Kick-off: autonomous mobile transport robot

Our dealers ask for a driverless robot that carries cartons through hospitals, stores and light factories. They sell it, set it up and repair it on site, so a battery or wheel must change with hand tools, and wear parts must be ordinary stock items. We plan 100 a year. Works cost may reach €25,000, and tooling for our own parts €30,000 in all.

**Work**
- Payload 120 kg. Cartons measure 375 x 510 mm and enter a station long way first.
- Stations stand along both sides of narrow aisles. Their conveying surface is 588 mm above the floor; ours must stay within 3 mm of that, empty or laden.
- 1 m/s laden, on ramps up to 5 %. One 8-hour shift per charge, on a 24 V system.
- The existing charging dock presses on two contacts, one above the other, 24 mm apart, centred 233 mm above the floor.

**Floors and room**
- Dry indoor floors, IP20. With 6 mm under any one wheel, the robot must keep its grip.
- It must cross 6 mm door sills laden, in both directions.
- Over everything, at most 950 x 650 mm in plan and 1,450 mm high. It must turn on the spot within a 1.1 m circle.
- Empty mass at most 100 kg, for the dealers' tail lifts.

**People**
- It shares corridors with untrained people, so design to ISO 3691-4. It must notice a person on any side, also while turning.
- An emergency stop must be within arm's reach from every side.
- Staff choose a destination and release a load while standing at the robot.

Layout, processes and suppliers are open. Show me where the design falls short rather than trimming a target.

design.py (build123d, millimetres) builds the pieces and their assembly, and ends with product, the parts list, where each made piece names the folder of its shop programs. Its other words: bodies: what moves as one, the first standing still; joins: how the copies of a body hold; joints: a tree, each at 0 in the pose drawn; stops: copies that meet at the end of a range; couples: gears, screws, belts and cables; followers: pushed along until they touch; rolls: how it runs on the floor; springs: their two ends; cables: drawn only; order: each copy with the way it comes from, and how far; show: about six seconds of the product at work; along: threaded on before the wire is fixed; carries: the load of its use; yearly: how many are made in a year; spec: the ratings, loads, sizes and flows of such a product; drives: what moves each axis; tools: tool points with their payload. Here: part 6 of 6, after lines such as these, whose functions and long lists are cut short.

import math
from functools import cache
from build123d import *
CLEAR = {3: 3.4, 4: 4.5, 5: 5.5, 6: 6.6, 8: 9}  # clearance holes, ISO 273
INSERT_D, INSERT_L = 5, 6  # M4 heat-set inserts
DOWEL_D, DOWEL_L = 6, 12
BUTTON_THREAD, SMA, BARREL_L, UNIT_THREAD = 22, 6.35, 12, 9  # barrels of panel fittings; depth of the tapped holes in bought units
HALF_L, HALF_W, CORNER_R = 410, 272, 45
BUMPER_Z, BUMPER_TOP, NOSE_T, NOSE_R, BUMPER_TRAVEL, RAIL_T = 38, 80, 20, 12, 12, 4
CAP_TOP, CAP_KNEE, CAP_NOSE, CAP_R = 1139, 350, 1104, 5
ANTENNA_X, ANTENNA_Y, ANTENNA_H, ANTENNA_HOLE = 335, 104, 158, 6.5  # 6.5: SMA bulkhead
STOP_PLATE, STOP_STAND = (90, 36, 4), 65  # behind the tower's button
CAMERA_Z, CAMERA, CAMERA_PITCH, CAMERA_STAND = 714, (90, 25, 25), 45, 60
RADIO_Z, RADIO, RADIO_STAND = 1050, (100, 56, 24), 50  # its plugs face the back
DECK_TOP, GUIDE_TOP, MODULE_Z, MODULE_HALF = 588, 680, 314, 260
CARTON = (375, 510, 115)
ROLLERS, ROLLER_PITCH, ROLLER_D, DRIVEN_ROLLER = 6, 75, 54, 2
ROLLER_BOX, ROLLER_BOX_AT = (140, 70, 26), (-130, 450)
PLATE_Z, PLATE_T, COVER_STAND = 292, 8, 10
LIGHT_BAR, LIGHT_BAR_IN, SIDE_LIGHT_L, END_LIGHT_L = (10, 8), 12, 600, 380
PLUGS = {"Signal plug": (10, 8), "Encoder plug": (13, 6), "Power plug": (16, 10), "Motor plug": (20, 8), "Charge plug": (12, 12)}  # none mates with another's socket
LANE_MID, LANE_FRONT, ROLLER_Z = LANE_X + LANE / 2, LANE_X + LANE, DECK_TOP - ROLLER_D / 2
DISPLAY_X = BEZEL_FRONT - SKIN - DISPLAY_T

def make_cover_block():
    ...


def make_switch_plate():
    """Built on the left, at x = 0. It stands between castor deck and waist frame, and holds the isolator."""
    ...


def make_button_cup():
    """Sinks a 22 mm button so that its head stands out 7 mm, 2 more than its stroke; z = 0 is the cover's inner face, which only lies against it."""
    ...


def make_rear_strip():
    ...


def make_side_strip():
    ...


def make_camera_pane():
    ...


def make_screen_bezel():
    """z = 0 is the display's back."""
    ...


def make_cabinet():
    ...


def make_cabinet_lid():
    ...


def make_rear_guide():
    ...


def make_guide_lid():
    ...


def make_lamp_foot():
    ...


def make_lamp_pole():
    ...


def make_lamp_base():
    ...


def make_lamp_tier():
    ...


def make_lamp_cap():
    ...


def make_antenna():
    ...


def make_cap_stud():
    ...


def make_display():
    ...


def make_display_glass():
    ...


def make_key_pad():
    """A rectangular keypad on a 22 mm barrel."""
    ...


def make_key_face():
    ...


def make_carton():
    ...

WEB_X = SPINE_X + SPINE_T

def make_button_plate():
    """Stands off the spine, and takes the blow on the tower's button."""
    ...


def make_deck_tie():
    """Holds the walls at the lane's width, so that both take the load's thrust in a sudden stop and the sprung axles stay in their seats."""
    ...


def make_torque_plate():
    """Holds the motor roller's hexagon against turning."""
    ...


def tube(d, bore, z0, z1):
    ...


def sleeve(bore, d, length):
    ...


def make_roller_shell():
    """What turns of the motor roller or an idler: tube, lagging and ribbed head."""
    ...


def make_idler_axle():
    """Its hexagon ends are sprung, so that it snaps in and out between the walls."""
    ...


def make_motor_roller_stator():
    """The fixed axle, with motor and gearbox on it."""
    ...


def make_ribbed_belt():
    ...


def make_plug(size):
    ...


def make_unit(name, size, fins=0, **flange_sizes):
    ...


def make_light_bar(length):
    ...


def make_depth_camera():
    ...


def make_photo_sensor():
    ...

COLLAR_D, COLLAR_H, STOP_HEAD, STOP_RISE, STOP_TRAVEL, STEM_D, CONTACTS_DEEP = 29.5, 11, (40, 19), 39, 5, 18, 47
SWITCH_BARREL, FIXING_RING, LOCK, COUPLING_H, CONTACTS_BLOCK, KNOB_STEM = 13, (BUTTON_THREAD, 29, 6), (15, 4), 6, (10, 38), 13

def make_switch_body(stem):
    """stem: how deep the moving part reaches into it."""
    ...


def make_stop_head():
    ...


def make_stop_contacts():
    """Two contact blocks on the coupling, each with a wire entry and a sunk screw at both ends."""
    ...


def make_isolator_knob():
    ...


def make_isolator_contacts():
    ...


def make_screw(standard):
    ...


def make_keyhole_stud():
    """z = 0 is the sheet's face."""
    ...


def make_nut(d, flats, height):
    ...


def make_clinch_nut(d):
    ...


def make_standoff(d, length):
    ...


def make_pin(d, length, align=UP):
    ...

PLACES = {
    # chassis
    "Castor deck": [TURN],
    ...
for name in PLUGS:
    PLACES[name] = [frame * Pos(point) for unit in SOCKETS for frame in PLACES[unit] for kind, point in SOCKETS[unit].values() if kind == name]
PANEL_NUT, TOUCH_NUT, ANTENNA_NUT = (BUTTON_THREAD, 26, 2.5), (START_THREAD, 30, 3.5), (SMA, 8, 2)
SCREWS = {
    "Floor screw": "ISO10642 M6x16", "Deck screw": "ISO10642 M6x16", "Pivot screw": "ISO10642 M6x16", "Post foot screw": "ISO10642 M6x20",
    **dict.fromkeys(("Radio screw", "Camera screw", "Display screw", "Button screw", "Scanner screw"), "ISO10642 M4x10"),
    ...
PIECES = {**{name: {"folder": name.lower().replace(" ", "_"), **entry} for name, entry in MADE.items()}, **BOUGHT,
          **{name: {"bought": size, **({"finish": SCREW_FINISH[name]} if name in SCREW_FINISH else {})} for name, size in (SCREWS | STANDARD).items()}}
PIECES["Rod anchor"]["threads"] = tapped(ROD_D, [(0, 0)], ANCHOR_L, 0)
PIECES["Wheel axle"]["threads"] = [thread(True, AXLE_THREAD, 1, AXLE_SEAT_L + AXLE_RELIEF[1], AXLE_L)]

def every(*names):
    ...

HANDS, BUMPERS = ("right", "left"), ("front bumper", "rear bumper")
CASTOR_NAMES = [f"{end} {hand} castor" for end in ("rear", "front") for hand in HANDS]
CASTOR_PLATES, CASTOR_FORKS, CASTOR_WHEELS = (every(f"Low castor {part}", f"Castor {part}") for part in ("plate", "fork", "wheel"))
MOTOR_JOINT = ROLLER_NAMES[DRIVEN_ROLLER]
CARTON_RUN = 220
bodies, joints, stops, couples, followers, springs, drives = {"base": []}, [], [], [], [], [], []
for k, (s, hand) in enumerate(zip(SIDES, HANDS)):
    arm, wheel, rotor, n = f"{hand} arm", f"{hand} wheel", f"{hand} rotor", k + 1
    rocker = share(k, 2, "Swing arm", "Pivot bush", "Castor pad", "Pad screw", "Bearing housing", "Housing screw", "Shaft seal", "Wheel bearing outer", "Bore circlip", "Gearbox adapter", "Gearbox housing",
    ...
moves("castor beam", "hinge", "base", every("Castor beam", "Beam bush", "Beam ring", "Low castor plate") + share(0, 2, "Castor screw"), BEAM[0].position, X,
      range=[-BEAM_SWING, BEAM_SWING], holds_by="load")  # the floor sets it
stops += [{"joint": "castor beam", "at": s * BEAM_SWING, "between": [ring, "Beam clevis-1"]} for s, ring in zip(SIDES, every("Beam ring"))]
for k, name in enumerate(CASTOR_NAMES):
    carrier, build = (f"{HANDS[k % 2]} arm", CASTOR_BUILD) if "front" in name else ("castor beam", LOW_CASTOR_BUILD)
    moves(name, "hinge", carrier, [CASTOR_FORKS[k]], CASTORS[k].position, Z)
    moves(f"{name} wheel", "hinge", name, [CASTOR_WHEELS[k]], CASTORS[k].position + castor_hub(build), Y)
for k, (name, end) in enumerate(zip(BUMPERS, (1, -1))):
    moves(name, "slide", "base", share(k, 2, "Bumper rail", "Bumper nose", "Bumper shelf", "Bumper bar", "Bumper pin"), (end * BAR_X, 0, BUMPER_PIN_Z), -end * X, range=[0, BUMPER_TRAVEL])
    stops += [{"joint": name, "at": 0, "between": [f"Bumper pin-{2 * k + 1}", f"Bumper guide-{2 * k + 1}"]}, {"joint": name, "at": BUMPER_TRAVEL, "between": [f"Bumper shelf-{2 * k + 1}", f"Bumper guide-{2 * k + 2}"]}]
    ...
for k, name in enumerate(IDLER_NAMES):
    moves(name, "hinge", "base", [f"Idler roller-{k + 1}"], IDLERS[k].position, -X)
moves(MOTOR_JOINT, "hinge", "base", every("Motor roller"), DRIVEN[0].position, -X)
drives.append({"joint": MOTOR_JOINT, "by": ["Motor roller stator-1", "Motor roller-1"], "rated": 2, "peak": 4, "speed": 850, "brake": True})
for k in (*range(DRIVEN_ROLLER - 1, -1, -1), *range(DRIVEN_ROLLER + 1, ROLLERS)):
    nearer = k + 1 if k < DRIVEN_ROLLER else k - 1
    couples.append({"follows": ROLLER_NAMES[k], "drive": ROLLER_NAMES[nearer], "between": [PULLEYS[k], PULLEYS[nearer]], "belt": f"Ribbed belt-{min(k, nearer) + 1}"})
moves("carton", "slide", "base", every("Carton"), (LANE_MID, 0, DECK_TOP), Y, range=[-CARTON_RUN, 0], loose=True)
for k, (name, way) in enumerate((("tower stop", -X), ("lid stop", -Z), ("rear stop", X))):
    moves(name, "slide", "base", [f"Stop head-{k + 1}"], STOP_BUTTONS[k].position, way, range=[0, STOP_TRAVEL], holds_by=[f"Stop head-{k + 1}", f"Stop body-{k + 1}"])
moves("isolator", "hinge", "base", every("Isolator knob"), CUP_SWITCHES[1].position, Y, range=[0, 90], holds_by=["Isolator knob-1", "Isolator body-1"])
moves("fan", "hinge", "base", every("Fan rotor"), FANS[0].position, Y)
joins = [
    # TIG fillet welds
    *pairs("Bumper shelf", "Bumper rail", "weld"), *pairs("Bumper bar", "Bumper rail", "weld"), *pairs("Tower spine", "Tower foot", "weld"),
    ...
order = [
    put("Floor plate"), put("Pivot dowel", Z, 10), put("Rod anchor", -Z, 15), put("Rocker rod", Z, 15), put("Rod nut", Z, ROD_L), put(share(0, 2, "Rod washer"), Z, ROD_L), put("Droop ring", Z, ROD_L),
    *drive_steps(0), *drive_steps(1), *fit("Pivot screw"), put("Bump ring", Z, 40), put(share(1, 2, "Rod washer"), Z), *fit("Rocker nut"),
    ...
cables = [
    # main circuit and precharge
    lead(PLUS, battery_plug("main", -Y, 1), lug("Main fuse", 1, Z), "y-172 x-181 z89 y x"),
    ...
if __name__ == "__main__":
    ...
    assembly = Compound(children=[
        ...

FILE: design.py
        *[place * piece for piece in [make_screw(SCREWS["End skirt screw"])] for place in PLACES["End skirt screw"]],  # End skirt screw
        *[place * piece for piece in [make_screw(SCREWS["Skirt screw"])] for place in PLACES["Skirt screw"]],  # Skirt screw
        *[place * piece for piece in [make_switch_plate()] for place in PLACES["Switch plate"]],  # Switch plate
        *[place * piece for piece in [make_screw(SCREWS["Switch plate screw"])] for place in PLACES["Switch plate screw"]],  # Switch plate screw
        *[place * piece for piece in [make_clinch_nut(4)] for place in PLACES["Switch plate nut"]],  # Switch plate nut
        *[place * piece for piece in [make_button_cup()] for place in PLACES["Button cup"]],  # Button cup
        *[place * piece for piece in [make_switch_body(STOP_TRAVEL + 1)] for place in PLACES["Stop body"]],  # Stop body
        *[place * piece for piece in [make_stop_head()] for place in PLACES["Stop head"]],  # Stop head
        *[place * piece for piece in [make_stop_contacts()] for place in PLACES["Stop contacts"]],  # Stop contacts
        PLACES["Isolator body"][0] * make_switch_body(KNOB_STEM),  # Isolator body-1
        PLACES["Isolator knob"][0] * make_isolator_knob(),  # Isolator knob-1
        PLACES["Isolator contacts"][0] * make_isolator_contacts(),  # Isolator contacts-1
        *[place * piece for piece in [sleeve(*FIXING_RING)] for place in PLACES["Switch nut"]],  # Switch nut
        PLACES["Rear strip"][0] * make_rear_strip(),  # Rear strip-1
        *[place * piece for piece in [make_side_strip()] for place in PLACES["Side strip"]],  # Side strip
        *[place * piece for piece in [make_light_bar(SIDE_LIGHT_L)] for place in PLACES["Side light bar"]],  # Side light bar
        *[place * piece for piece in [make_light_bar(END_LIGHT_L)] for place in PLACES["End light bar"]],  # End light bar
        *[place * piece for piece in [tube(INSERT_D, 4, -INSERT_L, 0)] for place in PLACES["Hood insert"]],  # Hood insert
        *[place * piece for piece in [make_screw(SCREWS["Hood screw"])] for place in PLACES["Hood screw"]],  # Hood screw
        *[place * piece for piece in [make_standoff(4, COVER_STAND)] for place in PLACES["Cover standoff"]],  # Cover standoff
        *[place * piece for piece in [make_screw(SCREWS["Cover screw"])] for place in PLACES["Cover screw"]],  # Cover screw
        *[place * piece for piece in [make_screw(SCREWS["Foot screw"])] for place in PLACES["Foot screw"]],  # Foot screw
        *[place * piece for piece in [make_screw(SCREWS["Tower post screw"])] for place in PLACES["Tower post screw"]],  # Tower post screw
        PLACES["Button plate"][0] * make_button_plate(),  # Button plate-1
        *[place * piece for piece in [make_standoff(4, STOP_STAND)] for place in PLACES["Button standoff"]],  # Button standoff
        *[place * piece for piece in [make_screw(SCREWS["Button screw"])] for place in PLACES["Button screw"]],  # Button screw
        *[place * piece for piece in [make_cover_block()] for place in PLACES["Shell block"]],  # Shell block
        *[place * piece for piece in [tube(INSERT_D, 4, -INSERT_L, 0)] for place in PLACES["Shell insert"]],  # Shell insert
        *[place * piece for piece in [make_screw(SCREWS["Back screw"])] for place in PLACES["Back screw"]],  # Back screw
        PLACES["Camera pane"][0] * make_camera_pane(),  # Camera pane-1
        PLACES["Depth camera"][0] * make_depth_camera(),  # Depth camera-1
        *[place * piece for piece in [make_standoff(4, CAMERA_STAND)] for place in PLACES["Camera standoff"]],  # Camera standoff
        *[place * piece for piece in [make_screw(SCREWS["Camera screw"])] for place in PLACES["Camera screw"]],  # Camera screw
        PLACES["Display"][0] * make_display(),  # Display-1
        PLACES["Display glass"][0] * make_display_glass(),  # Display glass-1
        PLACES["Screen bezel"][0] * make_screen_bezel(),  # Screen bezel-1
        *[place * piece for piece in [make_standoff(4, DISPLAY_X - WEB_X)] for place in PLACES["Display standoff"]],  # Display standoff
        *[place * piece for piece in [make_screw(SCREWS["Display screw"])] for place in PLACES["Display screw"]],  # Display screw
        PLACES["Radio"][0] * make_unit("Radio", RADIO, ear=UNIT_THREAD, hole=4),  # Radio-1
        *[place * piece for piece in [make_standoff(4, RADIO_STAND)] for place in PLACES["Radio standoff"]],  # Radio standoff
        *[place * piece for piece in [make_screw(SCREWS["Radio screw"])] for place in PLACES["Radio screw"]],  # Radio screw
        *[place * piece for piece in [make_antenna()] for place in PLACES["Antenna"]],  # Antenna
        PLACES["Cap stud"][0] * make_cap_stud(),  # Cap stud-1
        *[place * piece for piece in [make_nut(*ANTENNA_NUT)] for place in PLACES["Antenna nut"]],  # Antenna nut
        *[place * piece for piece in [make_key_pad()] for place in PLACES["Key pad"]],  # Key pad
        *[place * piece for piece in [make_key_face()] for place in PLACES["Key face"]],  # Key face
        *[place * piece for piece in [make_nut(*PANEL_NUT)] for place in PLACES["Key pad nut"]],  # Key pad nut
        *[place * piece for piece in [make_pin(DOWEL_D, DOWEL_L)] for place in PLACES["Module dowel"]],  # Module dowel
        *[place * piece for piece in [make_screw(SCREWS["Module screw"])] for place in PLACES["Module screw"]],  # Module screw
        *[place * piece for piece in [make_clinch_nut(4)] for place in PLACES["Panel nut"]],  # Panel nut
        *[place * piece for piece in [make_screw(SCREWS["Panel screw"])] for place in PLACES["Panel screw"]],  # Panel screw
        *[place * piece for piece in [make_roller_shell()] for place in PLACES["Idler roller"]],  # Idler roller

        *[place * piece for piece in [make_idler_axle()] for place in PLACES["Idler axle"]],  # Idler axle
        *[place * piece for piece in [make_screw(SCREWS["Rear axle screw"])] for place in PLACES["Rear axle screw"]],  # Rear axle screw
        PLACES["Deck tie"][0] * make_deck_tie(),  # Deck tie-1
        *[place * piece for piece in [make_screw(SCREWS["Deck tie screw"])] for place in PLACES["Deck tie screw"]],  # Deck tie screw
        PLACES["Motor roller"][0] * make_roller_shell(),  # Motor roller-1
        PLACES["Motor roller stator"][0] * make_motor_roller_stator(),  # Motor roller stator-1
        PLACES["Torque plate"][0] * make_torque_plate(),  # Torque plate-1
        *[place * piece for piece in [make_screw(SCREWS["Torque screw"])] for place in PLACES["Torque screw"]],  # Torque screw
        *[place * piece for piece in [make_clinch_nut(5)] for place in PLACES["Torque nut"]],  # Torque nut
        *[place * piece for piece in [make_ribbed_belt()] for place in PLACES["Ribbed belt"]],  # Ribbed belt
        *[place * piece for piece in [make_screw(SCREWS["Guard screw"])] for place in PLACES["Guard screw"]],  # Guard screw
        *[place * piece for piece in [make_clinch_nut(3)] for place in PLACES["Guard nut"]],  # Guard nut
        PLACES["Roller controller"][0] * make_unit("Roller controller", ROLLER_BOX, hole=CLEAR[3]),  # Roller controller-1
        *[place * piece for piece in [make_photo_sensor()] for place in PLACES["Photo sensor"]],  # Photo sensor
        *[place * piece for piece in [make_screw(SCREWS["Controller screw"])] for place in PLACES["Controller screw"]],  # Controller screw
        *[place * piece for piece in [make_screw(SCREWS["Photo sensor screw"])] for place in PLACES["Photo sensor screw"]],  # Photo sensor screw
        PLACES["Cabinet"][0] * make_cabinet(),  # Cabinet-1
        PLACES["Cabinet lid"][0] * make_cabinet_lid(),  # Cabinet lid-1
        PLACES["Rear guide"][0] * make_rear_guide(),  # Rear guide-1
        PLACES["Guide lid"][0] * make_guide_lid(),  # Guide lid-1
        *[place * piece for piece in [make_clinch_nut(3)] for place in PLACES["Return nut"]],  # Return nut
        *[place * piece for piece in [make_screw(SCREWS["Return screw"])] for place in PLACES["Return screw"]],  # Return screw
        *[place * piece for piece in [make_keyhole_stud()] for place in PLACES["Keyhole stud"]],  # Keyhole stud
        PLACES["Lamp foot"][0] * make_lamp_foot(),  # Lamp foot-1
        PLACES["Lamp nut"][0] * make_nut(*PANEL_NUT),  # Lamp nut-1
        PLACES["Lamp pole"][0] * make_lamp_pole(),  # Lamp pole-1
        PLACES["Lamp base"][0] * make_lamp_base(),  # Lamp base-1
        PLACES["Green tier"][0] * make_lamp_tier(),  # Green tier-1
        PLACES["Amber tier"][0] * make_lamp_tier(),  # Amber tier-1
        PLACES["Red tier"][0] * make_lamp_tier(),  # Red tier-1
        PLACES["Lamp cap"][0] * make_lamp_cap(),  # Lamp cap-1
        PLACES["Carton"][0] * make_carton(),  # Carton-1
        *[place * piece for piece in [make_plug(PLUGS["Signal plug"])] for place in PLACES["Signal plug"]],  # Signal plug
        *[place * piece for piece in [make_plug(PLUGS["Power plug"])] for place in PLACES["Power plug"]],  # Power plug
        *[place * piece for piece in [make_plug(PLUGS["Encoder plug"])] for place in PLACES["Encoder plug"]],  # Encoder plug
        *[place * piece for piece in [make_plug(PLUGS["Motor plug"])] for place in PLACES["Motor plug"]],  # Motor plug
        *[place * piece for piece in [make_plug(PLUGS["Charge plug"])] for place in PLACES["Charge plug"]],  # Charge plug
    ])

ROLLER_TURN = int(math.degrees(CARTON_RUN / (ROLLER_D / 2)))
product = {
    "name": "Autonomous transport robot with a crosswise roller deck",
    "yearly": 100,
    "pieces": PIECES,
    "bodies": bodies,
    "joins": joins,
    "joints": joints,
    "stops": stops,
    "couples": couples,
    "followers": followers,
    "springs": springs,
    "cables": cables,
    "drives": drives,
    "rolls": {"along": [1, 0, 0], "wheels": [[f"{hand} wheel", tread] for hand, tread in zip(HANDS, every("Wheel tread"))] + [[f"{name} wheel", wheel] for name, wheel in zip(CASTOR_NAMES, CASTOR_WHEELS)]},
    "order": order,
    "show": [{"light": True, "seconds": 0.5}, {"move": {"roll": 600}, "seconds": 2}, {"move": {MOTOR_JOINT: -ROLLER_TURN, "carton": -CARTON_RUN}, "seconds": 1.2}, {"move": {MOTOR_JOINT: 0, "carton": 0}, "seconds": 1.2},
             {"move": {"roll": 1000}, "seconds": 1.5}],
    "tools": [{"on": f"Idler axle-{DRIVEN_ROLLER + 1}", "at": [LANE_MID, 0, DECK_TOP + CARTON[2] / 2], "payload_kg": 120}],  # the middle of the load, over the rollers
    "carries": [{"on": every("Idler roller", "Motor roller"), "newtons": 1180}],
    "spec": {"grams": 80000,
             "size": [2 * (HALF_L + NOSE_T), 2 * (HALF_W + NOSE_T), CAP_TOP + ANTENNA_H], "volts": 24, "watts": 150, "run_hours": 8, "ip": 20},  # watts: the mean of a shift; for dry indoor floors
}
